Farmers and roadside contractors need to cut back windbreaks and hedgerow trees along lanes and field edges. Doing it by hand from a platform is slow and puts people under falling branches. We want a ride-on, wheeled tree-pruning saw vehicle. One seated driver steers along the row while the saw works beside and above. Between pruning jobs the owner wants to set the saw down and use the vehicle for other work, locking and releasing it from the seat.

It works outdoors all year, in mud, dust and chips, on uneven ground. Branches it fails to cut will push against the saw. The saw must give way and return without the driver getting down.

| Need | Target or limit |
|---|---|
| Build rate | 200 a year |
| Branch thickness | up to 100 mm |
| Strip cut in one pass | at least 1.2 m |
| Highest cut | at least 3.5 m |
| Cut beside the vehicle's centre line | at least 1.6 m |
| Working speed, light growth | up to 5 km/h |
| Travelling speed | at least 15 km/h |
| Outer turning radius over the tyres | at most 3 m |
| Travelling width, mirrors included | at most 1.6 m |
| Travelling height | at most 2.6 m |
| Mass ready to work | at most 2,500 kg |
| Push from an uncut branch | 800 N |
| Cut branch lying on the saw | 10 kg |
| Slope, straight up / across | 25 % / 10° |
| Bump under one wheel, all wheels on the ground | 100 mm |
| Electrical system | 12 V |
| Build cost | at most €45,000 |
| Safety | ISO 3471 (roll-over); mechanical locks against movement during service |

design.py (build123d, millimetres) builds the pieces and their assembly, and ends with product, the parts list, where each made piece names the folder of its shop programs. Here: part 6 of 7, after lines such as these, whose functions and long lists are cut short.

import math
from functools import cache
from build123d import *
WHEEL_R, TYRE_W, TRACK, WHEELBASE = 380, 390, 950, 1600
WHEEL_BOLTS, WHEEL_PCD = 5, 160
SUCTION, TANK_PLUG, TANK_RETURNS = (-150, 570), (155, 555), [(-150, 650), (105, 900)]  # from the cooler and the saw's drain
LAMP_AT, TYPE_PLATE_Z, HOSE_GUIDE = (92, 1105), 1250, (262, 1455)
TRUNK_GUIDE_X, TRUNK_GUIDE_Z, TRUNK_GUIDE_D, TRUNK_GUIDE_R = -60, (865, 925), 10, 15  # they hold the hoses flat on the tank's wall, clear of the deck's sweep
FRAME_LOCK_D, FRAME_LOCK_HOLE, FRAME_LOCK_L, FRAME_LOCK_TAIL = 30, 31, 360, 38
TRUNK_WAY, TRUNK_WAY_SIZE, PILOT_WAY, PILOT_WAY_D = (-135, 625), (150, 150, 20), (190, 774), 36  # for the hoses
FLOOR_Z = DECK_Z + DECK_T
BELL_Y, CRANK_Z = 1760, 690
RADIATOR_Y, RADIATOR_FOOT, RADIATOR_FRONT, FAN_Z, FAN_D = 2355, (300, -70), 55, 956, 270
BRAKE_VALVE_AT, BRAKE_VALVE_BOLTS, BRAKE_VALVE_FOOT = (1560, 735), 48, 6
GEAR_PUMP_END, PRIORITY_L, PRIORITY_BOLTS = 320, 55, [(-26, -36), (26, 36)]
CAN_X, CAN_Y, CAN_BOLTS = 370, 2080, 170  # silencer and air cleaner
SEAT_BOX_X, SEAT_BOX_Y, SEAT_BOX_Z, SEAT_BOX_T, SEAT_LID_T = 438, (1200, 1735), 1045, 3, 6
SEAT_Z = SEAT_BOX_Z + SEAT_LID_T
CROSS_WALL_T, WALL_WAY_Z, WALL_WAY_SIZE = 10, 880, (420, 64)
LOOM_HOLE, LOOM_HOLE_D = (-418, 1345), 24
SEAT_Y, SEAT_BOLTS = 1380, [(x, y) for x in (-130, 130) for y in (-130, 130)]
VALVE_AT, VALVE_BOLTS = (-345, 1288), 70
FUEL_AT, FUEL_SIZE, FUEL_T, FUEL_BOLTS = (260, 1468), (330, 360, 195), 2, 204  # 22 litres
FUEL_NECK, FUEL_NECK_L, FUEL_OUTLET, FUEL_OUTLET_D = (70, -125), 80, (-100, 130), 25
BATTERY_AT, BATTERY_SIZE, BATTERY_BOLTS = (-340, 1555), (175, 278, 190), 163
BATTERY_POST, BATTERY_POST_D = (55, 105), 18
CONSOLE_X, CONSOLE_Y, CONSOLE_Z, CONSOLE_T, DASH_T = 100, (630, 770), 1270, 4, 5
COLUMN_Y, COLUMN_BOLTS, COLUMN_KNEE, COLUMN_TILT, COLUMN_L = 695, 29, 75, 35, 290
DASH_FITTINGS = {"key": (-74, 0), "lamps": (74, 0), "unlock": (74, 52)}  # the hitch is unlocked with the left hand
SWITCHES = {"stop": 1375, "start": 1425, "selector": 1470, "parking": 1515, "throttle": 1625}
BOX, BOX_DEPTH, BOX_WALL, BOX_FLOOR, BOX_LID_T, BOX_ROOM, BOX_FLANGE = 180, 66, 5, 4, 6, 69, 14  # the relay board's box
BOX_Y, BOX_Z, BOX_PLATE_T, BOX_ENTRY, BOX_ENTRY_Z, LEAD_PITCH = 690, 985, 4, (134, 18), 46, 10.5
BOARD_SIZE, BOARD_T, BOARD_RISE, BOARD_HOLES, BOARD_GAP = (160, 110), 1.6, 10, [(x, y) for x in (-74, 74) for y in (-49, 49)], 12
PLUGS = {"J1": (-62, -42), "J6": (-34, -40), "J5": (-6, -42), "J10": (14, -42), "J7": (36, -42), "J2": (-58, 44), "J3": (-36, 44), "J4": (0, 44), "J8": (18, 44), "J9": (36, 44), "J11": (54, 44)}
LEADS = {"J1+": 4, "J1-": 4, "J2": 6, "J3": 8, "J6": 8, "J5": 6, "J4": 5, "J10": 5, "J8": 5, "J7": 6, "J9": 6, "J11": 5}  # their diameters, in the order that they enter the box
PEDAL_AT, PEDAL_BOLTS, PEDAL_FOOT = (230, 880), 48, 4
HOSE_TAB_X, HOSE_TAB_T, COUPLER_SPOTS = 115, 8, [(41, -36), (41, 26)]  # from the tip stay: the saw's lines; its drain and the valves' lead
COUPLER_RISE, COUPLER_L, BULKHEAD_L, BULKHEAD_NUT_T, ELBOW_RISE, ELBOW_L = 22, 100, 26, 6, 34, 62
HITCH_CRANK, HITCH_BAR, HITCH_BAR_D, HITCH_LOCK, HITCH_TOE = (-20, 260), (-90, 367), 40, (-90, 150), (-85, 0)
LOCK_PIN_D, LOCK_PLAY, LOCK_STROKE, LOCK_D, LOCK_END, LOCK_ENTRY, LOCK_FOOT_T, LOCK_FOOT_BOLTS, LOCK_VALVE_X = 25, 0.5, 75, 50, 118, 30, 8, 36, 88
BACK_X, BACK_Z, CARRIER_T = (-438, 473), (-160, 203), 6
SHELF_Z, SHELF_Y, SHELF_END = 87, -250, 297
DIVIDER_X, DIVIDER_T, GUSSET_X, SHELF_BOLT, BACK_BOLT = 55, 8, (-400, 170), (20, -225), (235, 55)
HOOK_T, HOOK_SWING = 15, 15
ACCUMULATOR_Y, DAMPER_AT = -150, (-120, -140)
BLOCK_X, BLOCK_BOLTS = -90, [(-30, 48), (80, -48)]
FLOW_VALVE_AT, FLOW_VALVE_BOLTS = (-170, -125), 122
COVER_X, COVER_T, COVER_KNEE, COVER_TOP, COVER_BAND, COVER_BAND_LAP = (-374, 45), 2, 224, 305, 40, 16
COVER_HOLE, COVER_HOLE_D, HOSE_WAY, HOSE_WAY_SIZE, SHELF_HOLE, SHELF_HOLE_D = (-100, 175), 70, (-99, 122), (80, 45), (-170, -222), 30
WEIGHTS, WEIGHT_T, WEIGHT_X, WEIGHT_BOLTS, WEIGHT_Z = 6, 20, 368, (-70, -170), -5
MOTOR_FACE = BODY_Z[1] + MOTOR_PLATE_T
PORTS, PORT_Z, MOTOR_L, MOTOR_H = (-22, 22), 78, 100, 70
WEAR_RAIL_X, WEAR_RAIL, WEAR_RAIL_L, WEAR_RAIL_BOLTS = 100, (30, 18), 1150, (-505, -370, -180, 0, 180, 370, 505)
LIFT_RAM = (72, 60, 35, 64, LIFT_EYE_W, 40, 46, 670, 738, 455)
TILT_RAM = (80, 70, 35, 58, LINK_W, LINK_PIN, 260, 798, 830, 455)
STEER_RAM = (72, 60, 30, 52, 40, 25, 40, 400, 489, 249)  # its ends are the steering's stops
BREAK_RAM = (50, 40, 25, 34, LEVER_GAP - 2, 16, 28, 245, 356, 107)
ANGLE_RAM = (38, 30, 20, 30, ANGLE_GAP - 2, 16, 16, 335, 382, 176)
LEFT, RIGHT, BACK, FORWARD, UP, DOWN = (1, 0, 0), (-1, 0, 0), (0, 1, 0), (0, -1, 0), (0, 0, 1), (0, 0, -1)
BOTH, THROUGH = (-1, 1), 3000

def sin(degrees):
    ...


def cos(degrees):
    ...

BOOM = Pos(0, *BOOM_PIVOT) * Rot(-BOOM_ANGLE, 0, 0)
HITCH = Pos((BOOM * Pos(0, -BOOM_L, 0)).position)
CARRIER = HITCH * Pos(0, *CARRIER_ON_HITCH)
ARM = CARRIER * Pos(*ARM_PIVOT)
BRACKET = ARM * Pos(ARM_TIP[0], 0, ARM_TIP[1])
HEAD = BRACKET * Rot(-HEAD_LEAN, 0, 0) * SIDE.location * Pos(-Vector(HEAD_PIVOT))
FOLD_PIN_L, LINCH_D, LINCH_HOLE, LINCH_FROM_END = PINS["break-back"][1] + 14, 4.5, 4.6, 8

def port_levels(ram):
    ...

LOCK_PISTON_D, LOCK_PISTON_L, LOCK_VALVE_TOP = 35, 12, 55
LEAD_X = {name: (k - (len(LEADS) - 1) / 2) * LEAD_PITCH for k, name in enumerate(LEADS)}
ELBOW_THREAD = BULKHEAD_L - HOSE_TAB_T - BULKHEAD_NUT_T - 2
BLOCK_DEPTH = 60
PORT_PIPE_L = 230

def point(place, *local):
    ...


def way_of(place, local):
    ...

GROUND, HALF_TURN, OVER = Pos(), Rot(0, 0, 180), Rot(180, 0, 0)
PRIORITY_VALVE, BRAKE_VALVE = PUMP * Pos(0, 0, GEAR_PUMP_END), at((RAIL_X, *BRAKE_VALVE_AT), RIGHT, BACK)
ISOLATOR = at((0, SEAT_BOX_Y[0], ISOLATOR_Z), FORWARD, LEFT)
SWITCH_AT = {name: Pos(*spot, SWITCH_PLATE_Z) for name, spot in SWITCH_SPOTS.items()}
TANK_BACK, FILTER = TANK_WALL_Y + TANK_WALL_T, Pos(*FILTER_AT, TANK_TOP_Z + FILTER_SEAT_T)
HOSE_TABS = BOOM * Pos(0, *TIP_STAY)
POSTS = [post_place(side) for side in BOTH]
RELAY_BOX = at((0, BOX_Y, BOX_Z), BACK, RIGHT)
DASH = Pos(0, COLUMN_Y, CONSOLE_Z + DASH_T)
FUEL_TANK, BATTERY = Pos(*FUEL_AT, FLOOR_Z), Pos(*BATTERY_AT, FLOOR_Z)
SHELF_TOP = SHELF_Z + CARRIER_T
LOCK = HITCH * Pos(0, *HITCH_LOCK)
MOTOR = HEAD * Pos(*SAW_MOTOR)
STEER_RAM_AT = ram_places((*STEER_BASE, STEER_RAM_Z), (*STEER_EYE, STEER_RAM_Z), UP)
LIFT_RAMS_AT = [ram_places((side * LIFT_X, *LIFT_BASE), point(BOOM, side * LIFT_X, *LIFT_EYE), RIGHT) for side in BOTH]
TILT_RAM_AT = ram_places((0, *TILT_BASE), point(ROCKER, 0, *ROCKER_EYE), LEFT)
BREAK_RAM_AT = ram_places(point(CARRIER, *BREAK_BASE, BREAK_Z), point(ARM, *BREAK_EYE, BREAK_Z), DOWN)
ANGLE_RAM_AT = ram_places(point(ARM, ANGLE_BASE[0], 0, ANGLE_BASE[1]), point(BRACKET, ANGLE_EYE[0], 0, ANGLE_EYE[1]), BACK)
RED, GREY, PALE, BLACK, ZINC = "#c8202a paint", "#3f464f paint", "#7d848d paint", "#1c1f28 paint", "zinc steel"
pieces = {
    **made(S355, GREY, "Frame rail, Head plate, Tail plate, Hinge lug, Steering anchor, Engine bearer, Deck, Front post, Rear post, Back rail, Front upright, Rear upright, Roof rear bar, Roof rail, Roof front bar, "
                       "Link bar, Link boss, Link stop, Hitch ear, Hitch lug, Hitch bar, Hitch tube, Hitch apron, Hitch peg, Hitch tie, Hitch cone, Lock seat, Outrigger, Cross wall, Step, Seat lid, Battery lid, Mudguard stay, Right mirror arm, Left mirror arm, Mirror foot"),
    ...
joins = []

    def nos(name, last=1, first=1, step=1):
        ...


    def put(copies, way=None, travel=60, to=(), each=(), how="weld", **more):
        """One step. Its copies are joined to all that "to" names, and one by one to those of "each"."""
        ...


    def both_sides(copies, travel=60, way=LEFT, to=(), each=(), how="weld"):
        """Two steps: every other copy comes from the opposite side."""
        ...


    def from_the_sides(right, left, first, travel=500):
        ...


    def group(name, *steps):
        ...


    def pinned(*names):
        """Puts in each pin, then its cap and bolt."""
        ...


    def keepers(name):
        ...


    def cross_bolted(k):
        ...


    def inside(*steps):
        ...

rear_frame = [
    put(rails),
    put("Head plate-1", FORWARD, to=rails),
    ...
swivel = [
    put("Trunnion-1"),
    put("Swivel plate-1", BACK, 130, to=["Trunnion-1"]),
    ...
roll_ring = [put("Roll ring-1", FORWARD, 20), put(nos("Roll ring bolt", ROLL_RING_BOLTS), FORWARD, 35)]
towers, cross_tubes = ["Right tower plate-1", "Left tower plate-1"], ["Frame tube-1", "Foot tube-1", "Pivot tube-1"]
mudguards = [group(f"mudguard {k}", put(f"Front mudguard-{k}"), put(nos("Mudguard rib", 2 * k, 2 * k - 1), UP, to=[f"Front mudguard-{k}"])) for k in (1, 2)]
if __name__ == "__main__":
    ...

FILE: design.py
    front_frame = [
        put("Nose plate-1"),
        put("Tank floor-1", BACK, to=["Nose plate-1"]),
        put("Tank wall-1", BACK, to=["Nose plate-1", "Tank floor-1"]),
        put("Roll plate-1", DOWN, to=["Tank floor-1"]),
        put("Roll tube-1", BACK, 200, to=["Tank wall-1", "Roll plate-1"]),
        put("Filter seat-1", UP, to=["Nose plate-1"]),
        put(nos("Trunk guide", 2), BACK, to=["Tank wall-1"]),
        put("Tilt post-1", UP),
        put(cross_tubes, LEFT, 200, to=["Tilt post-1"]),
        put("Post boss-1", LEFT, to=["Tilt post-1"]),
        put("Type plate-1", FORWARD, to=["Tilt post-1"]),
        put("Lamp bracket-1", FORWARD, to=["Frame tube-1"]),
        *both_sides(towers, to=["Nose plate-1", "Tank floor-1", "Tank wall-1", "Roll plate-1", *cross_tubes]),
        put(nos("Axle foot", 2), DOWN, each=towers),
        *both_sides(nos("Hose guide", 2), 20, RIGHT, each=towers),
        *both_sides(nos("Foot boss", 2), each=towers),
        *both_sides(nos("Foot bridge", 2), each=towers),
        *both_sides(nos("Lift ear", 2), each=nos("Foot bridge", 2)),
        *both_sides(nos("Peg", 2), each=towers),
        put("Tower stub-1", RIGHT, to=towers[:1]),
        put("Filler neck-1", RIGHT, to=towers[:1]),
        put("Neck collar-1", UP, to=["Filler neck-1"]),
        put("Tie lug-1", LEFT, to=towers[1:]),
        *both_sides(nos("Foot gusset", 2), each=towers),
        put(nos("Stay bracket", 2), RIGHT, to=towers[:1]),
        put(nos("Stay bracket", 4, 3), LEFT, to=towers[1:]),
        put(nos("Mudguard stay", 2), RIGHT, each=nos("Stay bracket", 2)),
        put(nos("Mudguard stay", 4, 3), LEFT, each=nos("Stay bracket", 4, 3)),
        *both_sides(nos("Flanged bush 130", 2), way=BACK, to=["Roll tube-1"], how="press"),
        put("Bush 30-3", LEFT, to=["Post boss-1"], how="press"),
        put(["Suction fitting-1", "Drain plug-1", *nos("Tank coupler", 2)], BACK, 40),
        put("Return filter-1", path=[[0, 0, 145], [0, 70, 0], [0, 0, 600]]),
        put(nos("Filter bolt", 2), path=[[0, 0, 110], [0, 300, 0]]),
        put("Work lamp-1", FORWARD),
        put("Filler cap-2", UP, to=["Filler neck-1"], how="press"),
        *from_the_sides("@mudguard 1", "@mudguard 2", [0, 0, 50]),
        put(nos("Mudguard bolt", 8), UP, 30),
    ]
    joins += [[gusset, foot, "weld"] for gusset, foot in zip(nos("Foot gusset", 2), nos("Axle foot", 2))]
    front_axle = [put(["Front axle-1", "Front pinion-1", *nos("Front hub", 2)], DOWN, 150), *from_the_sides(nos("Axle bolt", 2), nos("Axle bolt", 4, 3), [0, 0, 45])]

    booms, boom_up, boom_out = ["Right boom plate-1", "Left boom plate-1"], way_of(BOOM, UP), way_of(BOOM, FORWARD)
    boom = [
        put(["Boom box-1", "Boom stay-1", "Boom tube-1", "Tip stay-1"]),
        *both_sides(nos("Rocker lug", 2), 100, to=["Boom tube-1"]),
        *both_sides(nos("Hose tab", 2), 130, to=["Tip stay-1"]),
        *both_sides(booms, to=["Boom box-1", "Boom stay-1", "Boom tube-1", "Tip stay-1"]),
        *both_sides(nos("Pivot boss", 2), each=booms),
        *both_sides(nos("Tip boss", 2), each=booms),
        *both_sides(nos("Eye boss", 2), each=booms),
        *both_sides(nos("Eye bridge", 2), each=booms),
        put(nos("Eye gusset", 2), boom_out, each=booms),
        *both_sides(nos("Lift ear", 4, 3), each=nos("Eye bridge", 2)),
        *both_sides(nos("Stop tube", 2), each=booms),
        put(nos("Boom hose hoop", 2), boom_up, to=["Boom box-1"]),
        *keepers("Boom"),
        *both_sides(nos("Stub plug", 4), 20, boom_up, each=["Stop tube-1"] * 2 + ["Stop tube-2"] * 2, how="press"),
        *both_sides(nos("Bush 40", 2), each=nos("Pivot boss", 2), how="press"),
        *both_sides(nos("Bush 40", 4, 3), way=RIGHT, to=["Tip boss-1"], how="press"),
        *both_sides(nos("Bush 40", 6, 5), to=["Tip boss-2"], how="press"),
        *both_sides([*nos("Bulkhead coupler", 2), "Valve socket-1", "Bulkhead coupler-3"], 40, RIGHT),
        *both_sides(nos("Bulkhead nut", 4), 25),
        *[put(f"Hose elbow-{k}", path=[[side * 14, 0, 0], list(boom_up * off)]) for k, side, off in ((1, -1, -200), (2, 1, -200), (3, 1, 200))],
    ]
    rocker = [
        put("Rocker hub-1"),
        *both_sides(["Right rocker plate-1", "Left rocker plate-1"], to=["Rocker hub-1"]),
        *keepers("Rocker"),
        *both_sides(nos("Bush 30", 2), to=["Rocker hub-1"], how="press"),
    ]
    link = [
        put("Link bar-1"),
        put(nos("Link boss", 2), LEFT, 90, to=["Link bar-1"]),
        *both_sides(nos("Bush 30", 7, 4), each=["Link boss-1"] * 2 + ["Link boss-2"] * 2, how="press"),
    ]
    hitch = [
        put(["Hitch bar-1", "Hitch tube-1", *nos("Link stop", 2)]),
        *both_sides(nos("Hitch lug", 2), 340, to=["Hitch bar-1", "Hitch tube-1", *nos("Link stop", 2)]),
        put("Lock seat-1", FORWARD, 100, to=nos("Hitch lug", 2)),
        put("Hitch apron-1", FORWARD, 100, to=nos("Hitch lug", 2)),
        *both_sides(nos("Hitch ear", 2), 210, to=["Hitch bar-1", "Hitch tube-1", "Hitch apron-1"]),
        *both_sides(nos("Hitch tie", 2), each=nos("Hitch ear", 2)),
        *both_sides(nos("Hitch peg", 2), each=nos("Hitch ear", 2)),
        *[put(ear, (side, 0, 0), 100, to=["Hitch bar-1", f"Hitch tie-{k}", f"Hitch peg-{k}"]) for k, (side, ear) in enumerate(zip(BOTH, nos("Hitch ear", 4, 3)), 1)],
        *both_sides(nos("Hitch cone", 2), 80, to=["Hitch bar-1"]),
        *keepers("Hitch"),
        put(["Lock barrel-1", *nos("Lock pin", 2)], path=[[0, 0, -LOCK_ENTRY], [0, -120, 0]]), put(nos("Lock bolt", 2), FORWARD, 70),
    ]

    shelves = ["Top shelf-1", "Bottom shelf-1"]
    carrier = [
        put("Back plate-1"),
        put("Divider-1", FORWARD, to=["Back plate-1"]),
        put(nos("Ram anchor", 2), RIGHT, to=["Divider-1"]),
        put(shelves, FORWARD, 260, to=["Back plate-1", "Divider-1"]),
        put(nos("Shelf gusset", 2), DOWN, to=["Back plate-1", "Bottom shelf-1"]),
        put(nos("Hook", 2), BACK, to=["Back plate-1"]),
        *keepers("Carrier"),
        put("Back plate grommet-1", FORWARD, 20, to=["Back plate-1"], how="press"),
        put("Shelf grommet-1", UP, 20, to=shelves[:1], how="press"),
        *both_sides(nos("Shelf bolt", 2), 30, UP), put("Shelf nut-1", path=[[0, 0, 16], [0, -60, 0]]), put("Shelf nut-2", path=[[0, 0, -16], [0, -60, 0]]),
        put("Shelf bolt-3", FORWARD, 30), put("Shelf nut-3", BACK, 20),
        put("Break-back valve-1", path=[[0, -20, 0], [-100, 0, 0], [0, -240, 0]]),
        put(nos("Block bolt", 2), FORWARD, 260), put(nos("Block nut", 2), BACK, 20),
        put("Accumulator-1", LEFT, 30),
        put("Damper-1", DOWN, 30),
        put("Flow valve-1", UP),
        put(nos("Flow valve bolt", 2), UP, 30),
    ]
    sockets = [put(nos("Leg socket", 2)), put(nos("Socket flange", 2), UP, each=nos("Leg socket", 2))]
    cover = [put("Valve cover-1"), put("Cover band-1", RIGHT, to=["Valve cover-1"]), *both_sides(["Cover hose end-1", "Cover sloped end-1"], to=["Valve cover-1"]), put("Cover grommet-1", RIGHT, 20, to=["Cover hose end-1"], how="press")]
    holder = [put("Weight holder-1"), put(nos("Holder cheek", 2), FORWARD, to=["Weight holder-1"])]
    carrier_fittings = [
        put("@sockets", DOWN), put(nos("Socket bolt", 4), DOWN, 30),
        put("@cover", UP, 230), put(nos("Cover bolt", 4), UP, 30),
        put("@holder", FORWARD), put(nos("Holder bolt", 4), FORWARD, 35), put(nos("Holder nut", 4), BACK, 20),
        *[put(weight, FORWARD, 200) for weight in nos("Weight", WEIGHTS)],
        put("Weight retainer-1", FORWARD, 80), put(nos("Weight bolt", 2), LEFT, 160), put(nos("Weight nut", 2), RIGHT, 20),
    ]
    fold_pin = [put("Fold pin-1", UP, FOLD_PIN_L + 5), put("Lock strap-1", UP, 30), put("Small pin bolt-5", UP, 30), put("Linch pin-1", LEFT, 35, to=["Fold pin-1"], how="clamp")]

    arm_sides, arm_flanges = nos("Arm side", 2), nos("Arm flange", 2)

    arm = [
        put("Arm hub-1"),
        *both_sides(arm_flanges, way=UP, to=["Arm hub-1"]),
        *both_sides(arm_sides, way=BACK, to=arm_flanges),
        put(nos("Break-back lever", 2), FORWARD, to=arm_sides[:1]),
        put(nos("Angle anchor", 2), UP, to=arm_flanges[1:]),
        put("Transport lug-1", DOWN, to=arm_flanges[:1]),
        put(nos("Arm hose hoop", 2), BACK, to=arm_sides[1:]),
        *keepers("Arm"),
        *both_sides(nos("Flanged bush 30", 2), way=UP, to=["Arm hub-1"], how="press"),
    ]
    bracket_box = [put("Bracket plate-2"), put("Bracket box-1", RIGHT, to=["Bracket plate-2"]), put("Bracket flange-1", RIGHT, to=["Bracket box-1"])]
    bracket = [
        put("Bracket hub-1"),
        *both_sides(nos("Bracket lever", 2), way=BACK, to=["Bracket hub-1"]),
        put("Bracket plate-1", RIGHT, to=nos("Bracket lever", 2)),
        *keepers("Bracket"),
        *both_sides(nos("Bush 20", 2), way=BACK, to=["Bracket hub-1"], how="press"),
        put("@bracket box", RIGHT), put(nos("Bracket bolt", 4), LEFT, 35), put(nos("Bracket nut", 4), RIGHT, 18),
    ]

    LID_SIDE, BLADE_SIDE, ROW, HEAD_REAR = LEFT, RIGHT, way_of(HEAD, BACK), way_of(HEAD, LEFT)
    housings, spindles, rollers = nos("Spindle housing", 4), nos("Spindle", 4), nos("Idler roller", 3)

    def bearings(name, numbers, way, seats=()):
        joins.extend([f"{name} outer-{k}", seat, "press"] for k, seat in zip(numbers, seats))
        return put([f"{name} {ring_name}-{k}" for k in numbers for ring_name in ("outer", "inner")], way)

    motor_pulley = [put("Motor pulley-1"), put("Pulley bush-1", LID_SIDE, 40, to=["Motor pulley-1"], how="press")]
    motor_unit = [
        put("Motor plate-1"),
        put(["Saw motor-1", "Saw motor shaft-1"], LID_SIDE), put(nos("Motor washer", 4), LID_SIDE, 100), put(nos("Motor bolt", 4), LID_SIDE, 110),
        put("Motor key-1", HEAD_REAR, 15), put("@motor pulley", BLADE_SIDE), put("Pulley cap-1", BLADE_SIDE), put("Lock washer-1", BLADE_SIDE), put("Pulley screw-1", BLADE_SIDE),
        put(nos("Port pipe", 2), -ROW), put("Drain banjo-1", LID_SIDE),
    ]
    idlers = [
        put(nos("Idler slide", 3)), put(nos("Idler shaft", 3), LID_SIDE), put(nos("Idler foot bolt", 3), BLADE_SIDE), put(rollers, LID_SIDE),
        bearings("Idler bearing", (1, 3, 5), LID_SIDE, rollers), put(nos("Idler spacer", 3), LID_SIDE), bearings("Idler bearing", (2, 4, 6), LID_SIDE, rollers),
        put(nos("Idler ring", 3), LID_SIDE), put(nos("Idler washer", 3), LID_SIDE), put(nos("Idler bolt", 3), LID_SIDE),
    ]
    jacks = [put(nos("Tension bolt", 3)), put(nos("Tension nut", 3), -HEAD_REAR, 70)]
    saw_head = [
        put("Saw body-1"),
        put(nos("Lid post", 12) + nos("Idler bed", 3) + nos("Motor tab", 2), LID_SIDE, 100, to=["Saw body-1"]),
        *both_sides(nos("Body end", 2), way=ROW, to=["Saw body-1"]),
        put("Body toe-1", -ROW, to=["Body end-1"]),
        put(nos("Profile lug", 4) + nos("Jack boss", 3), HEAD_REAR, to=["Saw body-1"]),
        put(nos("Lip boss", 4), -HEAD_REAR, 20, to=["Saw body-1"]),
        put(housings, LID_SIDE, 100), put(nos("Half-moon", 8), BLADE_SIDE), put(nos("Housing bolt", 16), LID_SIDE, 100),
        bearings("Blade bearing", (1, 2, 3, 4), BLADE_SIDE, housings), put(nos("Housing ring", 4), BLADE_SIDE),
        put(spindles, BLADE_SIDE, 100, each=nos("Blade bearing inner", 4), how="press"), put(nos("Spindle spacer", 4), LID_SIDE, 80),
        bearings("Pulley bearing", (1, 2, 3, 4), LID_SIDE),
        put(nos("Spindle key", 4), HEAD_REAR, 15), put(nos("Spindle pulley", 4), LID_SIDE), put(nos("Pulley washer", 4), LID_SIDE), put(nos("Pulley bolt", 4), LID_SIDE),
        put("@idlers", LID_SIDE, 100), put(nos("Tension washer", 6), LID_SIDE, 70), put(nos("Slide screw", 6), LID_SIDE, 90), put("@jacks", HEAD_REAR, 60),
        put([*nos("Deflector", 3), "Lower deflector-1"], -HEAD_REAR), put(nos("Deflector washer", 10), -HEAD_REAR), put(nos("Deflector bolt", 10), -HEAD_REAR),
        *[put(nos("Deflector nut", last, last - 1), path=[list(HEAD_REAR * off), list(Vector(LID_SIDE) * 100)]) for last, off in ((2, 12), (4, 45), (6, 12), (8, 12), (10, 17))],
        put("Wear rail-1", BLADE_SIDE), put(nos("Rail bolt", len(WEAR_RAIL_BOLTS)), LID_SIDE, 100), put(nos("Blade belt", 2), in_place="wound"),
        put("@motor unit", LID_SIDE), put("Motor belt-1", in_place="wound"), put(nos("Motor plate bolt", 2) + nos("Motor tab bolt", 2), LID_SIDE, 30),
        put("Wheel bracket-1", -ROW), put(nos("Wheel bracket bolt", 2), -ROW, 25), put(nos("Wheel bracket nut", 2), path=[list(ROW * 14), list(Vector(LID_SIDE) * 100)]),
        put("Head wheel-1", LID_SIDE), put("Wheel axle-1", LID_SIDE), put("Wheel axle bolt-1", BLADE_SIDE),
        put(nos("Blade", 4), BLADE_SIDE), put(nos("Outer plate", 4), BLADE_SIDE), put(nos("Blade bolt", 16), BLADE_SIDE),
        put(nos("Profile tube", 2), LID_SIDE, 50), put(nos("Profile screw", 8), LID_SIDE, 50),
        *both_sides(nos("Profile plug", 4), 20, ROW, each=["Profile tube-1"] * 2 + ["Profile tube-2"] * 2, how="press"),
        put(["Lower lid-1", "Upper lid-1"], LID_SIDE, 45), put(nos("Heavy washer", 14, 5), LID_SIDE, 20), put(nos("Lid bolt", 10), LID_SIDE, 40), put(nos("Lip screw", 4), -HEAD_REAR, 25),
    ]
    joins += [[inner, spindle, "press"] for inner, spindle in zip(nos("Pulley bearing inner", 4), spindles)]
    head_clamp = [put("Clamp plate-1", HEAD_REAR, 80), put(nos("Clamp bolt", 2), LID_SIDE, 50)]

    wheel_steps = [step for side in (0, 1) for step in (
        put(nos("Rim", 4, side + 1, 2) + nos("Tyre", 4, side + 1, 2), (2 * side - 1, 0, 0), 420),
        put([f"Wheel bolt-{WHEEL_BOLTS * hub + k + 1}" for hub in (side, side + 2) for k in range(WHEEL_BOLTS)], (2 * side - 1, 0, 0), 220))]

    over_the_hood = [[0, 0, 150], [0, 1200, 0]]
    order = [
        *rear_frame,
        put(["Rear axle-1", "Rear pinion-1", *nos("Rear hub", 2), "Drive motor-1", "Drive motor shaft-1"], DOWN, 150), put(nos("Flange bolt", 4, 3), BACK, 40),
        *from_the_sides(nos("Axle bolt", 6, 5), nos("Axle bolt", 8, 7), [0, 0, 45]),
        put(["Steering barrel-1", "Steering rod-1"], FORWARD, 700), *pinned("Ram pin-1"),
        put(["Front drive shaft-1", "Rear drive shaft-1", "Centre bearing-1"], FORWARD, 30), *from_the_sides(nos("Shaft bolt", 7, 6), nos("Shaft bolt", 8, 5, 3), [0, -30, 0]),
        *mudguards, group("swivel", *swivel), group("front frame", *front_frame, put("@swivel", BACK, 220), *roll_ring, *front_axle), put("@front frame", FORWARD, 450),
        *pinned("Steering pin-1")[:-1], put("Large pin bolt-1", path=[[0, 0, -27], [700, 0, 0]]), *pinned("Ram pin-2"),
        *from_the_sides(nos("Shaft bolt", 3, 2), nos("Shaft bolt", 4, 1, 3), [0, 30, 0]),
        *from_the_sides(nos("Centre bearing bolt", 3, 2), nos("Centre bearing bolt", 4, 1, 3), [0, 122, 0], 700),
        put("Frame lock pin-1", UP, FRAME_LOCK_L + 5, to=["Deck-1"], how="rests"), *wheel_steps,
        # Engine bay
        put("Brake valve-1", path=[[-120, 0, 0], [0, 0, 500]]), put(nos("Brake valve bolt", 2), path=[[-120, 0, 0], [0, 0, 500]]),
        put(nos("Engine mount", 4), UP, 400), put("Engine-1", UP, 650), put(nos("Engine bolt", 4), UP, 40),
        put("Pump set-1", path=[[0, -120, 0], [0, 0, 500]]), put(nos("Flange bolt", 2), path=[[0, -120, 0], [0, 0, 500]]),
        put("Priority valve-1", path=[[0, -20, 0], [0, 0, 500]]), put(nos("Priority valve bolt", 2), path=[[0, -80, 0], [0, 0, 500]]),
        put("Radiator-1", path=[[0, 35, 0], [0, 0, 350]]), put(["Silencer-1", "Air cleaner-1"], UP, 150),
        group("fuel tank", put("Fuel trough-1"), put("Fuel tank top-1", UP, 220, to=["Fuel trough-1"]), put("Fuel neck-1", UP, to=["Fuel tank top-1"]),
              put("Fuel pickup-1", UP, 200, to=["Fuel tank top-1"], how="press")), put("@fuel tank", path=[[0, 0, 260], [0, -100, 0], [0, 0, 800]]),
        *[put(copy, path=[[0, 0, 260], [200, -100, 0], [0, 0, 900]]) for copy in ("Battery-1", "Battery strap-1")],
        put("Terminal fuse-1", UP, to=["Battery-1"], how="clamp"), put(["Pedal-1", "Brake pedal-1"], UP), put(nos("Deck bolt", 14), UP, 400),
        put("Isolator-1", path=[[0, 40, 0], [0, 0, 200]]), put("Isolator nut-1", FORWARD, 40),
        group("hood", put("Hood-1"), put("Hood bulkhead-1", FORWARD, to=["Hood-1"]), put("Hood grille-1", BACK, to=["Hood-1"]), put(nos("Tab", 14, 13), DOWN, to=["Hood-1"])),
        put("@hood", UP, 340), *both_sides(nos("Panel bolt", 4), 30), put("Hood hatch-1", UP),
        put("Ballast-1", BACK), put(nos("Ballast bolt", 4), BACK, 100),
        # Driver's station
        group("seat", put("Seat lid-1"), put(["Seat-1", "Control valve-1"], UP), put(nos("Seat bolt", 6), DOWN, 30), put("Loom grommet-1", UP, 20, to=["Seat lid-1"], how="press")),
        put("@seat", path=[[0, 0, 45], [0, -75, 0], [0, 0, 800]]), put(nos("Seat lid bolt", 2), path=over_the_hood), put(nos("Seat lid bolt", 4, 3), UP, 30),
        put("Battery lid-1", path=[[0, 0, 92], [0, 1200, 0]]), put(nos("Wing screw", 2), UP, 30), put(nos("Wing screw", 4, 3), path=over_the_hood),
        put("Boom prop-1", path=over_the_hood), put(nos("Wing screw", 6, 5), path=over_the_hood),
        put("Filler cap-1", UP, to=["Fuel neck-1"], how="press"),
        put("Deck grommet-1", path=[[0, 0, 70], [0, 200, 0]], to=["Deck-1"], how="press"),
        put(["Key switch-1", "Warning lamps-1", "Selector switch-1", "Stop button-1", "Push button-1", "Unlock button-1", "Parking switch-1", "Hand throttle-1"], UP),
        put("Steering unit-1", path=[[0, 0, -45], [0, 200, 0]]), put("Steering column-1", UP),
        *from_the_sides(nos("Column bolt", 2), nos("Column bolt", 4, 3), [0, 0, 30], 300),
        group("relay box", put("Relay box-1"), put("Cable entry-1", DOWN, 20, to=["Relay box-1"], how="press"), put("Box seal-1", BACK, 10), put("Relay board-1", BACK, 80), put(nos("Board screw", 4), BACK, 80)),
        put("@relay box", path=[[0, 300, 0], [800, 0, 0]]), put(nos("Box screw", 4), BACK, 100), put("Relay box lid-1", path=[[0, 200, 0], [800, 0, 0]]), put(nos("Box lid screw", 4), BACK, 30),
        put("Console cover-1", path=[[0, 60, 0], [0, 0, 30], [0, 140, 0], [800, 0, 0]]), put(nos("Panel bolt", 6, 5), BACK, 30),
        put("Back panel-1", path=[[0, -3, 0], [0, 0, 700]]), put(nos("Panel bolt", 8, 7), path=[[0, -30, 0], [0, 0, 600]]), put(nos("Panel bolt", 10, 9), FORWARD, 30),
        put("Post guard-1", LEFT, 200), put(nos("Panel bolt", 12, 11), BACK, 30),
        *[step for k, post in enumerate(POSTS, 1) for upright in [f"Front upright-{k}"] for step in (
            group(f"upright {k}", put(upright), put(f"Front sleeve-{3 * k - 2}", FORWARD, to=[upright]), put(f"Front sleeve-{k + 6}", way_of(post, LEFT), to=[upright])),
            put(f"@upright {k}", way_of(post, UP), 120))],
        *[put(bolt, way_of(post, LEFT), 80) for bolt, post in zip(nos("Front post bolt", 2), POSTS)],
        *[put(nut, way_of(post, RIGHT), 30) for nut, post in zip(nos("Roof nut", 8, 7), POSTS)],
        group("roof", put("Roof rear bar-1"), put(nos("Rear upright", 2), DOWN, to=["Roof rear bar-1"]), put(nos("Roof rail", 2), FORWARD, to=["Roof rear bar-1"]),
              put("Roof front bar-1", FORWARD, to=nos("Roof rail", 2)), put("Roof sheet-1", UP, to=[*nos("Roof rail", 2), "Roof front bar-1"]),
              put(nos("Front sleeve", 3, 2) + nos("Front sleeve", 6, 5), FORWARD, to=["Roof front bar-1"]), put(nos("Rear sleeve", 2), BACK, each=nos("Rear upright", 2)),
              *both_sides(nos("Strut boss", 4, 3), way=RIGHT, each=nos("Rear upright", 2)), *both_sides(nos("Roof bar plug", 2), 20, to=["Roof front bar-1"], how="press")),
        put("@roof", UP, 150), put(nos("Roof hinge", 2), FORWARD), put(nos("Roof bolt", 6) + nos("Rear post bolt", 2), FORWARD, 90), put(nos("Roof nut", 10, 9), BACK, 30),
        *[put(nos("Roof nut", last, last - 2), path=[[0, 40, 0], [0, 0, -160], [side * 500, 0, 0]]) for side, last in zip(BOTH, (3, 6))],
        *both_sides(nos("Gas strut", 2), way=RIGHT), *both_sides(nos("Strut foot bolt", 2) + nos("Strut head bolt", 2), way=RIGHT),
        put(nos("Buffer", 4), FORWARD), put(nos("Buffer screw", 4), FORWARD), *[put(head, way_of(post, DOWN), 200) for head, post in zip(nos("Mirror", 2), POSTS)], put(nos("Mirror bolt", 2), FORWARD, 20),
        # Boom and linkage
        group("boom", *boom), put("@boom", boom_out, 250), *pinned("Boom pin-1"), *cross_bolted(1),
        put(nos("Lift barrel", 2) + nos("Lift rod", 2), -boom_up, 150), *pinned("Lift foot pin-1", *nos("Lift eye pin", 2)), *cross_bolted(2),
        group("rocker", *rocker), put("@rocker", boom_up, 120), *pinned("Rocker pin-1"),
        put(["Tilt barrel-1", "Tilt rod-1"], boom_up, 150), *pinned("Tilt pin-1", "Link pin-1"),
        group("link", *link), put("@link", boom_up, 100), *pinned("Link pin-2"),
        group("hitch", *hitch), put("@hitch", FORWARD, 150), *pinned(*nos("Hitch pin", 2), "Link pin-3"),
        # Carrier and saw
        group("carrier", *carrier), put("@carrier", turn={"at": list(point(HITCH, 0, *HITCH_BAR)), "axis": list(RIGHT), "angle": HOOK_SWING}, path=[list(way_of(Rot(-HOOK_SWING, 0, 0), UP) * 55), [0, -300, 0]],
                                        aside={"Lock pin-1": [LOCK_STROKE, 0, 0], "Lock pin-2": [-LOCK_STROKE, 0, 0]}),
        group("arm", *arm), put("@arm", RIGHT, 250), *pinned("Arm pin-1"),
        put(["Break-back barrel-1", "Break-back rod-1"], FORWARD, 150), *pinned("Break-back pin-1"), *fold_pin,
        group("sockets", *sockets), group("cover", *cover), group("holder", *holder), *carrier_fittings,
        group("bracket box", *bracket_box), group("bracket", *bracket), put("@bracket", RIGHT, 150), *pinned("Head pin-1"),
        put(["Angle barrel-1", "Angle rod-1"], UP, 100), *pinned(*nos("Angle pin", 2)),
        group("motor pulley", *motor_pulley), group("motor unit", *motor_unit), group("idlers", *idlers), group("jacks", *jacks), group("saw head", *saw_head), put("@saw head", BLADE_SIDE, 200), *head_clamp,
    ]

    # ==== What moves as one
    WHEELS = ["front right wheel", "front left wheel", "rear right wheel", "rear left wheel"]
    LOCKS = {"right lock": RIGHT, "left lock": LEFT}
    RAMS = {  # cylinder: number, sizes, places, the body at its base, the body at its eye
        "steering": ("Steering", 1, STEER_RAM, STEER_RAM_AT, "rear frame", "swivel"),
        "right lift": ("Lift", 1, LIFT_RAM, LIFT_RAMS_AT[0], "front frame", "boom"),
        "left lift": ("Lift", 2, LIFT_RAM, LIFT_RAMS_AT[1], "front frame", "boom"),
        "tilt": ("Tilt", 1, TILT_RAM, TILT_RAM_AT, "front frame", "rocker"),
        "break-back": ("Break-back", 1, BREAK_RAM, BREAK_RAM_AT, "carrier", "arm"),
        "angle": ("Angle", 1, ANGLE_RAM, ANGLE_RAM_AT, "arm", "head"),
    }
    rotors = {
        "saw motor": ["Saw motor shaft-1", "Motor key-1", "Pulley bush-1", "Motor pulley-1", "Pulley cap-1", "Lock washer-1", "Pulley screw-1"],
        **{f"spindle {k}": [f"{name}-{k}" for name in ("Spindle", "Blade bearing inner", "Pulley bearing inner", "Spindle spacer", "Spindle key", "Spindle pulley", "Pulley washer", "Pulley bolt", "Blade", "Outer plate")]
           + nos("Blade bolt", 4 * k, 4 * k - 3) for k in (1, 2, 3, 4)},
        **{f"idler {k}": [f"Idler roller-{k}", f"Idler ring-{k}", *nos("Idler bearing outer", 2 * k, 2 * k - 1)] for k in (1, 2, 3)},
        "head wheel": ["Head wheel-1"],
    }
    bodies = {
        "rear frame": inside(*rear_frame),
        "swivel": inside(*swivel, *roll_ring, *pinned("Ram pin-2")) + ["Centre bearing-1", *nos("Centre bearing bolt", 4)],
        "front frame": inside(*front_frame, *mudguards, *pinned("Boom pin-1", "Lift foot pin-1"), *cross_bolted(1), *cross_bolted(2)) + ["Front axle-1", *nos("Axle bolt", 4)],
        **{name: [hub, f"Rim-{k}", f"Tyre-{k}", *nos("Wheel bolt", WHEEL_BOLTS * k, WHEEL_BOLTS * (k - 1) + 1)] for k, (name, hub) in enumerate(zip(WHEELS, nos("Front hub", 2) + nos("Rear hub", 2)), 1)},
        "front shaft": ["Front pinion-1", "Front drive shaft-1", *nos("Shaft bolt", 4)],
        "rear shaft": ["Rear pinion-1", "Rear drive shaft-1", "Drive motor shaft-1", *nos("Shaft bolt", 8, 5)],
        "boom": inside(*boom, *pinned("Rocker pin-1", *nos("Lift eye pin", 2))),
        "rocker": inside(*rocker, *pinned(*nos("Link pin", 2))),
        "link": inside(*link),
        "hitch": [copy for copy in inside(*hitch, *pinned(*nos("Hitch pin", 2), "Link pin-3")) if copy not in nos("Lock pin", 2)],
        **{name: [f"Lock pin-{k}"] for k, name in enumerate(LOCKS, 1)},
        "carrier": inside(*carrier, *sockets, *cover, *holder, *carrier_fittings, *pinned("Arm pin-1", "Break-back pin-1")),
        "arm": inside(*arm, *fold_pin, *pinned("Head pin-1", "Angle pin-1")),
        "head": [copy for copy in inside(*bracket_box, *bracket, *motor_unit, *idlers, *jacks, *saw_head, *head_clamp, *pinned("Angle pin-2")) if copy not in sum(rotors.values(), [])],
        **rotors,
        **{f"{name} {part}": [f"{piece} {part}-{k}"] for name, (piece, k, *_) in RAMS.items() for part in ("barrel", "rod")},
    }
    bodies["tilt barrel"] += inside(*pinned("Tilt pin-1"))

    def hinge(name, on, moves, where, axis, span=None, **more):
        return {"name": name, "type": "hinge", "on": on, "moves": moves, "at": list(where), "axis": list(axis), **({"range": list(span)} if span else {}), **more}

    def ram_joints(name, ram, places, base):
        foot, eye = places
        shut = ram[-2] - (eye.position - foot.position).length
        return [hinge(f"{name} swing", base, f"{name} barrel", foot.position, way_of(foot, LEFT)),
                {"name": f"{name} stroke", "type": "slide", "on": f"{name} barrel", "moves": f"{name} rod", "at": list(eye.position), "axis": list(way_of(foot, UP)), "range": [shut, shut + ram[-1]]}]

    def drive(joint, by, rated, peak, speed, **more):
        return {"joint": joint, "by": by, "rated": rated, "peak": peak, "speed": speed, **more}

    def belted(follows, leader, between, belt, **more):
        return {"follows": follows, "drive": leader, "between": between, "belt": belt, **more}

    # ==== Hoses and wiring
    # Gear pump, 30 l/min, its 210 bar relief in the priority valve. That gives the steering unit what its load-sensing line asks, and the
    #   rest to the control valve; each has its own return to the filter, so their pressures never add. The control valve feeds lift, tilt
    #   and the carrier's flow valve, which gives the saw motor 25 l/min at 190 bar or works the angle cylinder; the drain runs free to the
    #   tank. When the motor's feed stops, the brake valve in its return holds 100 bar until the blades stand.
    #   When the boom drives the link onto a stop, the tilt ports' shock valves give way at 225 bar. The hitch's locking cylinder
    #   hangs on the saw's two lines. It moves only with the selector at off, the left hand on the unlock button and the right on the saw lever.
    #   A hose-burst valve in each lift cylinder holds the boom if a hose fails.
    # Drive pump, 58 l/min at up to 350 bar: closed loop to the drive motor; the oil from both cases goes through the cooler to the tank.
    #   Its charge pressure goes through the brake valve and the brake pedal, and only then lifts the brake and feeds the travel pedal. So
    #   the brake pedal, the parking switch, an empty seat and the stop button each stop the drive and let the spring put the brake on.
    # Break-back: a feed and a tank line join manifold and flow valve. The accumulator holds 80 bar on the cylinder's rod side, 700 to 1040 Nm
    #   at the arm, and the other side is drained. The return throttle lets the arm out at 0.5 rad/s, about 10 J for the cushion.
    # 12 V rail: battery 74 Ah and alternator 40 A, with the isolator in the earth lead. Starter 180 A on 35 mm2; its relay and the glow plugs'
    #   are on the engine, and fed from its terminal. Relay board 15 A on a twin 4 mm2 lead to terminal J1, fused 30 A at the post.
    #   No two plugs are alike: J2 key switch; J3 switch plate; J4 seat switch; J5 neutral switch and lock valve 1.2 A in the control valve;
    #   J6 engine (relay coils, fuel solenoid 1 A, senders); J7 saw and head angle coils 1.5 A and unlock coil 1.2 A; J8 work lamp 2 A;
    #   J9 warning lamps; J10 brake valve 1.2 A; J11 unlock button, fed from the selector's off contact. Board, fuses and plugs are all in an IP67 box.
    #   The seat relay, which rides out a second's bounce, feeds brake valve, lock valve and selector. The saw relay holds itself, so after
    #   any stop only the start button runs the saw again. The engine cranks only parked and in neutral; the stop button cuts its fuel and all coils.
    def ways_through(stops):
        """At each (body, point) of a line, halfway between the directions of the stretches that meet there."""
        runs = [(b - a).normalized() for (_, a), (_, b) in zip(stops, stops[1:])]
        return [(before + after).normalized() for before, after in zip(runs[:1] + runs, runs + runs[-1:])]

    def route(d, *stops, finish="black rubber"):
        return {"d": d, "finish": finish, "through": [[body, [round(v, 1) for v in p], [round(v, 3) for v in way]] for (body, p), way in zip(stops, ways_through(stops))]}

    def on(body, *spots, place=GROUND):
        return [(body, point(place, *spot)) for spot in spots]

    def lane(stops, r, angle):
        """One line of a bundle that follows stops."""
        shifted, across = [], Vector(1, 1, 1)
        for (body, p), way in zip(stops, ways_through(stops)):
            across = (across - way * across.dot(way)).normalized()
            shifted.append((body, p + across * r * cos(angle) + way.cross(across) * r * sin(angle)))
        return shifted

    def port(name, k, side, run=35):
        """The last stretch of a hose, sideways into a cylinder's banjo."""
        _, _, ram, places, *_ = RAMS[name]
        out, z = ram[0] / 2 + 7, port_levels(ram)[k]
        return on(f"{name} barrel", *[Vector(0, out, z) + Vector(side) * (ram[0] * 0.18 + reach) for reach in (run, 0)], place=places[0])

    def plug(name):
        """From a plug on the board, over its parts and out through the foot of the box."""
        (x, y), out, foot = PLUGS[name.rstrip("+-")], LEAD_X[name], -BOX / 2
        x, y, top = x + 9.5 * name.endswith("-"), y + BOARD_RISE, BOARD_GAP + BOARD_T
        over = [(x, y - 22, top + 38), (out, -30, top + 44)] if y > 0 else [(x, y - 9, top + 26)]
        start = [(x, y - 8, top + 8), (x, y - 17, top + 12)] if name[-1] in "+-" else [(x, y, top + 10), *over]  # the terminal takes its wires from below
        return on(REAR, *start, *[(out, level, BOX_ENTRY_Z) for level in (foot + 22, foot + 10, foot - 4, foot - 22)], place=RELAY_BOX)

    def coupler(side, k, to, depth):
        """Out of a coupler along its axis, and round half an ellipse to the place (x, z) where the line runs back toward the hitch."""
        start = Vector(side * (HOSE_TAB_X - COUPLER_RISE), COUPLER_SPOTS[k][0] + COUPLER_L, COUPLER_SPOTS[k][1])
        half = Vector(to[0] - start.X, 0, to[1] - start.Z) / 2
        return on("boom", *[start + half * (1 - cos(a)) + Vector(BACK) * depth * sin(a) for a in (0, 10, 45, 90, 135, 180)], place=HOSE_TABS)

    REAR, FORE = "rear frame", "front frame"
    # Across the steering and roll joints each line hangs in a loop that is longer than its way at full lock
    trunk = (on(REAR, (*VALVE_AT, SEAT_Z), (-340, 1292, 970), (-255, 1305, 885), (-150, 1312, 815), (-125, 1260, 700), (-135, 1140, 645), (-145, 1006, 632), (-200, 890, 612), (-295, 760, 560))
             + on(FORE, (-265, 600, 650)))
    lanes = [lane(trunk, 26, 45 * k) for k in range(8)]
    ROW_X = [-57, -42, -24, -6, 9, 27, 48]  # side by side behind the guides: lift, lift, saw, tilt, tilt, return, saw
    ROW_LANES = [4, 3, 5, 2, 6, 1, 0]
    fanned = lambda k, x, y, z, slope: (x + ROW_X[k] * sin(slope), y, z - ROW_X[k] * cos(slope))
    guided = lambda k: lanes[ROW_LANES[k]] + on(FORE, fanned(k, -190, 503, 755, 42), fanned(k, -86, 490, 815, 58), *[(TRUNK_GUIDE_X + ROW_X[k], TANK_BACK + 14, z + 8) for z in TRUNK_GUIDE_Z])
    up_the_boom = lambda x, lift=0: (on(FORE, (x, 450, 1230), (x, 400, 1430 + lift)) +
                                     on("boom", *[(x * f, y, z + lift) for f, y, z in ((1.15, -150, 85), (1.25, -536, 62), (1.25, -884, 85), (1.2, -1040, 152), (1.1, -1190, 115))], place=BOOM))
    into_carrier = lambda x, z=0: on("carrier", *[(HOSE_WAY[0] + x - out, y, level + z) for out, y, level in ((12, 150, 45), (8, 70, HOSE_WAY[1] - 8), (0, 0, HOSE_WAY[1]), (0, FLOW_VALVE_AT[1] + 55, HOSE_WAY[1]))], place=CARRIER)
    into_lock = lambda x: on("hitch", (LOCK_VALVE_X + x, 45, 100), (LOCK_VALVE_X + x, 5, 85), (LOCK_VALVE_X + x, 0, LOCK_VALVE_TOP), place=LOCK)
    sleeve = (on("carrier", (FLOW_VALVE_AT[0] - 100, -105, 160), (COVER_X[0], *COVER_HOLE), (-465, -62, 160), place=CARRIER) +
              on("arm", (-70, 100, 75), (-190, 72, 14), (-560, 68, 5), (-860, 68, -8), (-955, 58, -75), place=ARM) + on("head", (15, 5, -145), (-40, -50, -182), place=BRACKET))
    to_console = on(REAR, (-42, COLUMN_Y, 845), (-45, COLUMN_Y, FLOOR_Z), (-95, 705, 760), (-170, 780, 748), (-165, 890, 697), (-105, 1006, 672), (-80, 1200, 695))
    out_of_console = on(REAR, (0, 690, 845), (0, 685, FLOOR_Z), (0, 640, 748)) + on(FORE, (0, 555, 765), (0, 530, 860), (0, 540, 950))
    unit_port = lambda x, y: on(REAR, *[(x, COLUMN_Y + y, z) for z in (CONSOLE_Z - 130, 1080, BOX_Z - BOX / 2 - BOX_FLANGE - 5)])
    terminal = lambda side, out=0: point(BATTERY, BATTERY_POST[0] + out, side * BATTERY_POST[1], BATTERY_SIZE[2] + (22 if out else 18))
    to_dash = lambda name, x: on(REAR, (x, 700, 850), (x, 668, 885), (x, 665, 1090), *[point(DASH, *DASH_FITTINGS[name], z) for z in (-90, -40)])
    switch = lambda name: on(REAR, (-8, -35, -72), (-2, -8, -62), (0, 0, -40), place=SWITCH_AT[name])
    up_to_switches = on(REAR, (-230, 1385, 890), (-370, 1365, 950), (*LOOM_HOLE, 1030), (*LOOM_HOLE, 1080), (-425, 1335, 1290))
    isolator = lambda side: on(REAR, *[(side * x, 0, -SEAT_BOX_T - 45 - run) for x, run in ((22, 50), (14, 0))], place=ISOLATOR)
    priority = lambda x, y: on(REAR, (x * 1.5, y, PRIORITY_L + 70), (x, y, PRIORITY_L), place=PRIORITY_VALVE)
    by_tab = lambda side, *spots: on("boom", *[(side * x, y, z) for x, y, z in spots], place=HOSE_TABS)
    elbow = lambda side, k, *runs: by_tab(side, *[(HOSE_TAB_X + BULKHEAD_L - ELBOW_THREAD + ELBOW_RISE, COUPLER_SPOTS[k][0] + ELBOW_L + run, COUPLER_SPOTS[k][1]) for run in runs])
    tank_return = lambda k, *runs: on(FORE, *[(TANK_RETURNS[k][0], TANK_BACK + 44 + run, TANK_RETURNS[k][1]) for run in runs])
    pilot = lambda side, *more: on(REAR, *[(side * x, y, z) for x, y, z in ((*PEDAL_AT, FLOOR_Z), (226, 890, 780), (195, 950, 773), (PILOT_WAY[0], 1006, PILOT_WAY[1]), (165, 1100, 774), *more)])
    to_servo = [(60, 1200, 776), (25, 1450, 782), (20, 1610, 785)]
    cables = [
        # Suction, drive loop, steering and return
        route(35, *on(FORE, (SUCTION[0], TANK_BACK + 40, SUCTION[1]), (-152, 585, 560)), *on(REAR, (-212, 745, 455), (-205, 830, 450), (-185, 915, 525), (-140, 1006, 574), (-120, 1140, 580), (-130, 1330, 615), (-95, 1460, 680), (-45, 1490, CRANK_Z))),
        *[route(22, *on(REAR, *[(side * x, y, z) for x, y, z in ((55, 1620, 670), (140, 1670, 615), (155, 1760, 475), (135, 1860, 400), (55, 1930, WHEEL_R))])) for side in BOTH],
        route(14, *unit_port(-30, -20), *lane(to_console, 10, 0), *priority(-20, 5)),
        route(8, *unit_port(-16, -33), *lane(to_console, 10, 180), *priority(0, -20)),
        route(14, *unit_port(0, -20), *lane(out_of_console, 3, 90), *on(FORE, (15, 510, 1020), point(FILTER, 0, 62, 36))),
        route(16, *on(REAR, (-45, 15, PRIORITY_L / 2), (-95, 40, PRIORITY_L / 2 + 15), place=PRIORITY_VALVE), *lanes[7][3::-1]),
        route(12, *unit_port(16, -33), *on(REAR, (45, 685, FLOOR_Z), (95, 700, 765), (148, 805, 725), (128, 915, 660)), *port("steering", 1, UP)),
        route(12, *unit_port(30, -20), *on(REAR, (45, 705, FLOOR_Z), (100, 715, 778), (160, 820, 738), (125, 930, 672), (95, 1006, 644), (104, 1180, 636)), *port("steering", 0, UP)),
        route(19, *guided(5), *on(FORE, (-28, 490, 1000), point(FILTER, 0, 62, 36))),
        # Pedals, brake, case drains and cooler
        *[route(8, *lane(pilot(-1, *to_servo), 5, angle)) for angle in (0, 120, 240)],
        route(8, *lane(pilot(1, *to_servo), 5, 0)),
        route(8, *lane(pilot(1, (185, 1250, 770), (203, 1460, 742), (205, 1525, 738)), 5, 120)),
        route(8, *lane(pilot(1, (120, 1250, 750), (95, 1460, 660)), 5, 240), *on(REAR, (20, 1570, 575), (-40, WHEELBASE, 513))),
        route(8, *on(REAR, (222, 872, FLOOR_Z), (200, 870, 776), (0, 860, 778), (-200, 870, 776), (-222, 872, FLOOR_Z))),
        *[route(8, *on(REAR, (55, 1620 + y, z), (150, 1640 + y, z), (200, 1630, z), (205, BRAKE_VALVE_AT[0] + 35, z))) for y, z in ((0, 720), (10, 750))],
        route(12, *on(REAR, (0, 1810, 436), (0, 1805, 470), (0, 1750, 520), (20, 1700, 615))),
        route(14, *on(REAR, (-55, 1700, 740), (-150, 1720, 680), (-185, 1790, 600), (-180, 2100, 610), (-195, 2215, 760), (-195, 2255, 840), (-195, RADIATOR_Y - RADIATOR_FRONT, 860))),
        route(14, *on(REAR, (-165, RADIATOR_Y - RADIATOR_FRONT, 840), (-165, 2260, 820), (-160, 2235, 720), (-160, 2110, 580), (-190, 1760, 575), (-188, 1006, 572), (-235, 915, 520), (-262, 825, 470), (-252, 740, 525)),
              *tank_return(0, 80, 0)),
        # Lift: each line is teed to both cylinders
        *[route(13, *(guided(k) if side < 0 else guided(k)[-1:] + on(FORE, (-80, 510, 958 + 15 * k), (60, 512, 965 + 15 * k))),
                *on(FORE, (side * (150 - 8 * k), 494, 1000 + 18 * k)),
                *on(FORE, (side * 182, 470, 1070 + 20 * k), (side * 180, 370, 1215 + 25 * k), (side * 180, 240, 1225 + 45 * k)),
                *on(f"{name} barrel", *[(side * 45, 55, 260), (0, 47, 400)] * k, place=RAMS[name][3][0]), *port(name, k, DOWN if k else (side, 0, 0), 25))
          for side, name in zip(BOTH, ("right lift", "left lift")) for k in (0, 1)],
        # Tilt
        *[route(13, *guided(3 + k), *on(FORE, (-70 + 20 * k, 480, 1150), (-60 + 20 * k, 450, 1500), (-55 + 15 * k, 450 + 20 * k, 1720)),
                *on("tilt barrel", *[(-35, 60, 300), (-10, 50, 520)] * k, place=TILT_RAM_AT[0]), *port("tilt", k, DOWN, 50)) for k in (0, 1)],
        # Saw: up the boom to the couplers, on to the flow valve, and behind the arm to the motor
        *[route(19, *guided(2 + 4 * k), *on(FORE, *[(25, 486, 1000)] * k, (side * 100, 484, 1090)), *up_the_boom(side * 118), *by_tab(side, (146, 205, 38), (160, 160, -18)), *elbow(side, 0, 18, 0)) for k, side in enumerate(BOTH)],
        route(19, *coupler(-1, 0, (-120, 105), 78), *into_carrier(-22)),
        route(19, *coupler(1, 0, (-82, 100), 80), *into_carrier(22)),
        *[route(19, *lane(sleeve, 11, 180 * k), *on("head", *[(x, -MOTOR_H / 2 - PORT_PIPE_L - run, MOTOR_FACE + PORT_Z) for run in (45, 0)], place=MOTOR)) for k, x in enumerate(PORTS)],
        route(10, *lane(sleeve, 16, 90), *on("head", *[(0, y, MOTOR_FACE + MOTOR_L + z) for y, z in ((-310, -5), (-200, 7), (-18, 7))], place=MOTOR)),
        route(10, *tank_return(1, 0, 12), *on(FORE, (105, 552, 930), (100, 545, 985), (85, 505, 1040), (70, 470, 1130)), *up_the_boom(100, 4), *by_tab(1, (135, 185, 72)), *elbow(1, 1, 20, 0)),
        route(10, *coupler(1, 1, (-98, 80), 48), *into_carrier(0, -6)),
        # Hitch lock: teed off the two elbows' knees
        route(8, *by_tab(-1, (93, 31, -36), (80, 0, -34), (30, -16, -16), (-45, -20, -14), (-80, -32, 5), (-84, -50, 40)), *into_lock(-14)),
        route(8, *by_tab(1, (93, 31, -36), (92, -5, -34), (90, -45, 20)), *into_lock(2)),
        # Head angle and break-back
        *[route(8, *lane(sleeve, 20, 250 + 40 * k)[:4], *on("arm", (-300, 52, 40 + 10 * k), (-520, 48, 65 + 10 * k), *[(-700, 45, 92)] * k, place=ARM),
                *on("angle barrel", *[(ANGLE_RAM[0] / 2 + 10 + out, 0, port_levels(ANGLE_RAM)[k] - back) for out, back in ((10, 30), (0, 0))], place=ANGLE_RAM_AT[0])) for k in (0, 1)],

        route(9, *on("carrier", (BLOCK_X + 20, -100, 45), (-72, -170, 62), (-80, -232, 66), place=CARRIER), *port("break-back", 0, RIGHT, 20)),
        route(9, *on("carrier", (BLOCK_X - 65, -100, 45), (-195, -165, 62), (-235, -240, 66), place=CARRIER), *port("break-back", 1, RIGHT, 20)),
        route(9, *on("carrier", (BLOCK_X + 60, -100, 0), (-20, -130, 0), (10, ACCUMULATOR_Y, 0), (DIVIDER_X - 6, ACCUMULATOR_Y, 0), place=CARRIER)),
        route(6, *on("carrier", (BLOCK_X - 55, -100, -45), (-135, -128, -50), (*DAMPER_AT, 14 - SHELF_TOP), place=CARRIER), finish=ZINC),
        *[route(9, *lane(on("carrier", (FLOW_VALVE_AT[0], -180, 150), (-170, -215, 135), (*SHELF_HOLE, SHELF_Z), (-168, -190, 50), (-170, -120, 15), (-175, -CARRIER_T - BLOCK_DEPTH, 12), place=CARRIER), 5, angle)) for angle in (0, 180)],
        # Engine: air, exhaust, coolant and fuel
        *[route(38, *on(REAR, (side * (CAN_X - 21), CAN_Y - 60, 962), (side * 145, 2000, 955)), finish=finish) for side, finish in ((1, "black rubber"), (-1, "steel"))],
        route(26, *on(REAR, (-175, RADIATOR_Y - RADIATOR_FRONT, 1060), (-165, 2230, 1055), (-75, 2150, 1030))),
        route(26, *on(REAR, (185, RADIATOR_Y - RADIATOR_FRONT, 870), (180, 2245, 845), (165, 2205, 770), (125, 2170, 720))),
        *[route(8, *lane(on(REAR, point(FUEL_TANK, *FUEL_OUTLET, FUEL_SIZE[2] + 20), (160, 1650, 1024), (160, 1685, 965), (160, 1735, 885), (150, 1790, 868), (125, 1850, 860)), 4.5, angle)) for angle in (0, 180)],
        route(6, *switch("throttle")[::-1], *on(REAR, (-430, 1420, 1325)), *lane(up_to_switches, 5, 180)[::-1], *on(REAR, (-130, 1500, 885), (-112, 1740, WALL_WAY_Z), (-112, 1830, 860))),
        # Wiring
        route(10, *on(REAR, terminal(1), (-235, 1672, 1022), (-190, 1680, 945), (-175, 1738, 884), (-170, 1800, 845), (-165, 1870, 800), (-150, 1925, 770)), finish="red plastic"),
        route(10, *on(REAR, terminal(-1), (-215, 1430, 1018), (-80, 1350, 985)), *isolator(-1)),
        route(10, *isolator(1)[::-1], *on(REAR, (40, 1400, 935), (-20, 1620, 890), (-80, 1740, WALL_WAY_Z), (-90, 1830, 870))),
        route(7, *on(REAR, (175, 2040, 880), (170, 1900, 880), (120, 1800, 870), (-120, 1800, 870), (-170, 1870, 810), (-150, 1925, 770)), finish="red plastic"),
        route(4, *plug("J1+"), *lane(to_console, 20, 60), *on(REAR, (-100, 1350, 830), (-200, 1620, 1010), terminal(1, 32)), finish="red plastic"),
        route(4, *plug("J1-"), *lane(to_console, 20, 80), *on(REAR, (-30, 1310, 790), (20, 1330, 900)), *isolator(1), finish="black plastic"),
        route(8, *plug("J6"), *lane(to_console, 20, 110), *on(REAR, (-60, 1400, 830), (-55, 1740, WALL_WAY_Z), (-55, 1830, 880))),
        route(5, *plug("J4"), *lane(to_console, 20, 250), *on(REAR, (-40, 1330, 820), (0, SEAT_Y, 980), (0, SEAT_Y, SEAT_Z))),
        route(6, *plug("J5"), *lane(to_console, 20, 280)[:-1], *trunk[5::-1]),
        route(5, *plug("J10"), *lane(to_console, 20, 220), *on(REAR, (30, 1300, 750), (95, 1480, 745)), *on(REAR, (0, 0, 125), (0, 0, 95), place=BRAKE_VALVE)),
        route(8, *plug("J3"), *lane(to_console, 20, 150), *on(REAR, (-85, 1330, 775), (-140, 1390, 850)), *lane(up_to_switches, 4, 0), *switch("stop")[1:]),
        *[route(6, *switch(before)[-1:], *on(REAR, (0, 22, -62), place=SWITCH_AT[before]), *switch(after)[-1:]) for before, after in zip(list(SWITCHES)[:3], list(SWITCHES)[1:])],
        *[route(LEADS[socket], *plug(socket), *to_dash(name, x)) for socket, name, x in (("J2", "key", -72), ("J9", "lamps", 62), ("J11", "unlock", 76))],
        route(5, *plug("J8"), *lane(out_of_console, 12, 0), *on(FORE, (70, 420, 1075), (LAMP_AT[0], 220, 1075), (LAMP_AT[0], 165, 1092), (LAMP_AT[0], 140, LAMP_AT[1]))),
        route(6, *plug("J7"), *lane(out_of_console, 12, 180), *on(FORE, (-70, 420, 1060), (-45, 200, 1070), (-32, 128, 1110), (-50, 132, 1280), (-85, 205, 1520)), *up_the_boom(-92, 12)[3:],
              *by_tab(-1, (140, 150, 75), (170, 75, 40), (162, 43, 27), (HOSE_TAB_X + BULKHEAD_L, *COUPLER_SPOTS[1])), finish="grey plastic"),
        route(6, *coupler(-1, 1, (-108, 70), 28), *into_carrier(0, 8), finish="grey plastic"),
        route(5, *by_tab(-1, (93, 31, 26), (85, 18, 22), (60, 16, -10), (0, 5, -20), (-70, -15, -18), (-102, -45, 30)), *into_lock(16), finish="grey plastic"),
    ]

    product = {
        "name": "Four-blade pruning saw on a side-arm carrier and an articulated wheel loader",
        "yearly": 200,
        "pieces": pieces,
        "bodies": bodies,
        "joins": joins,
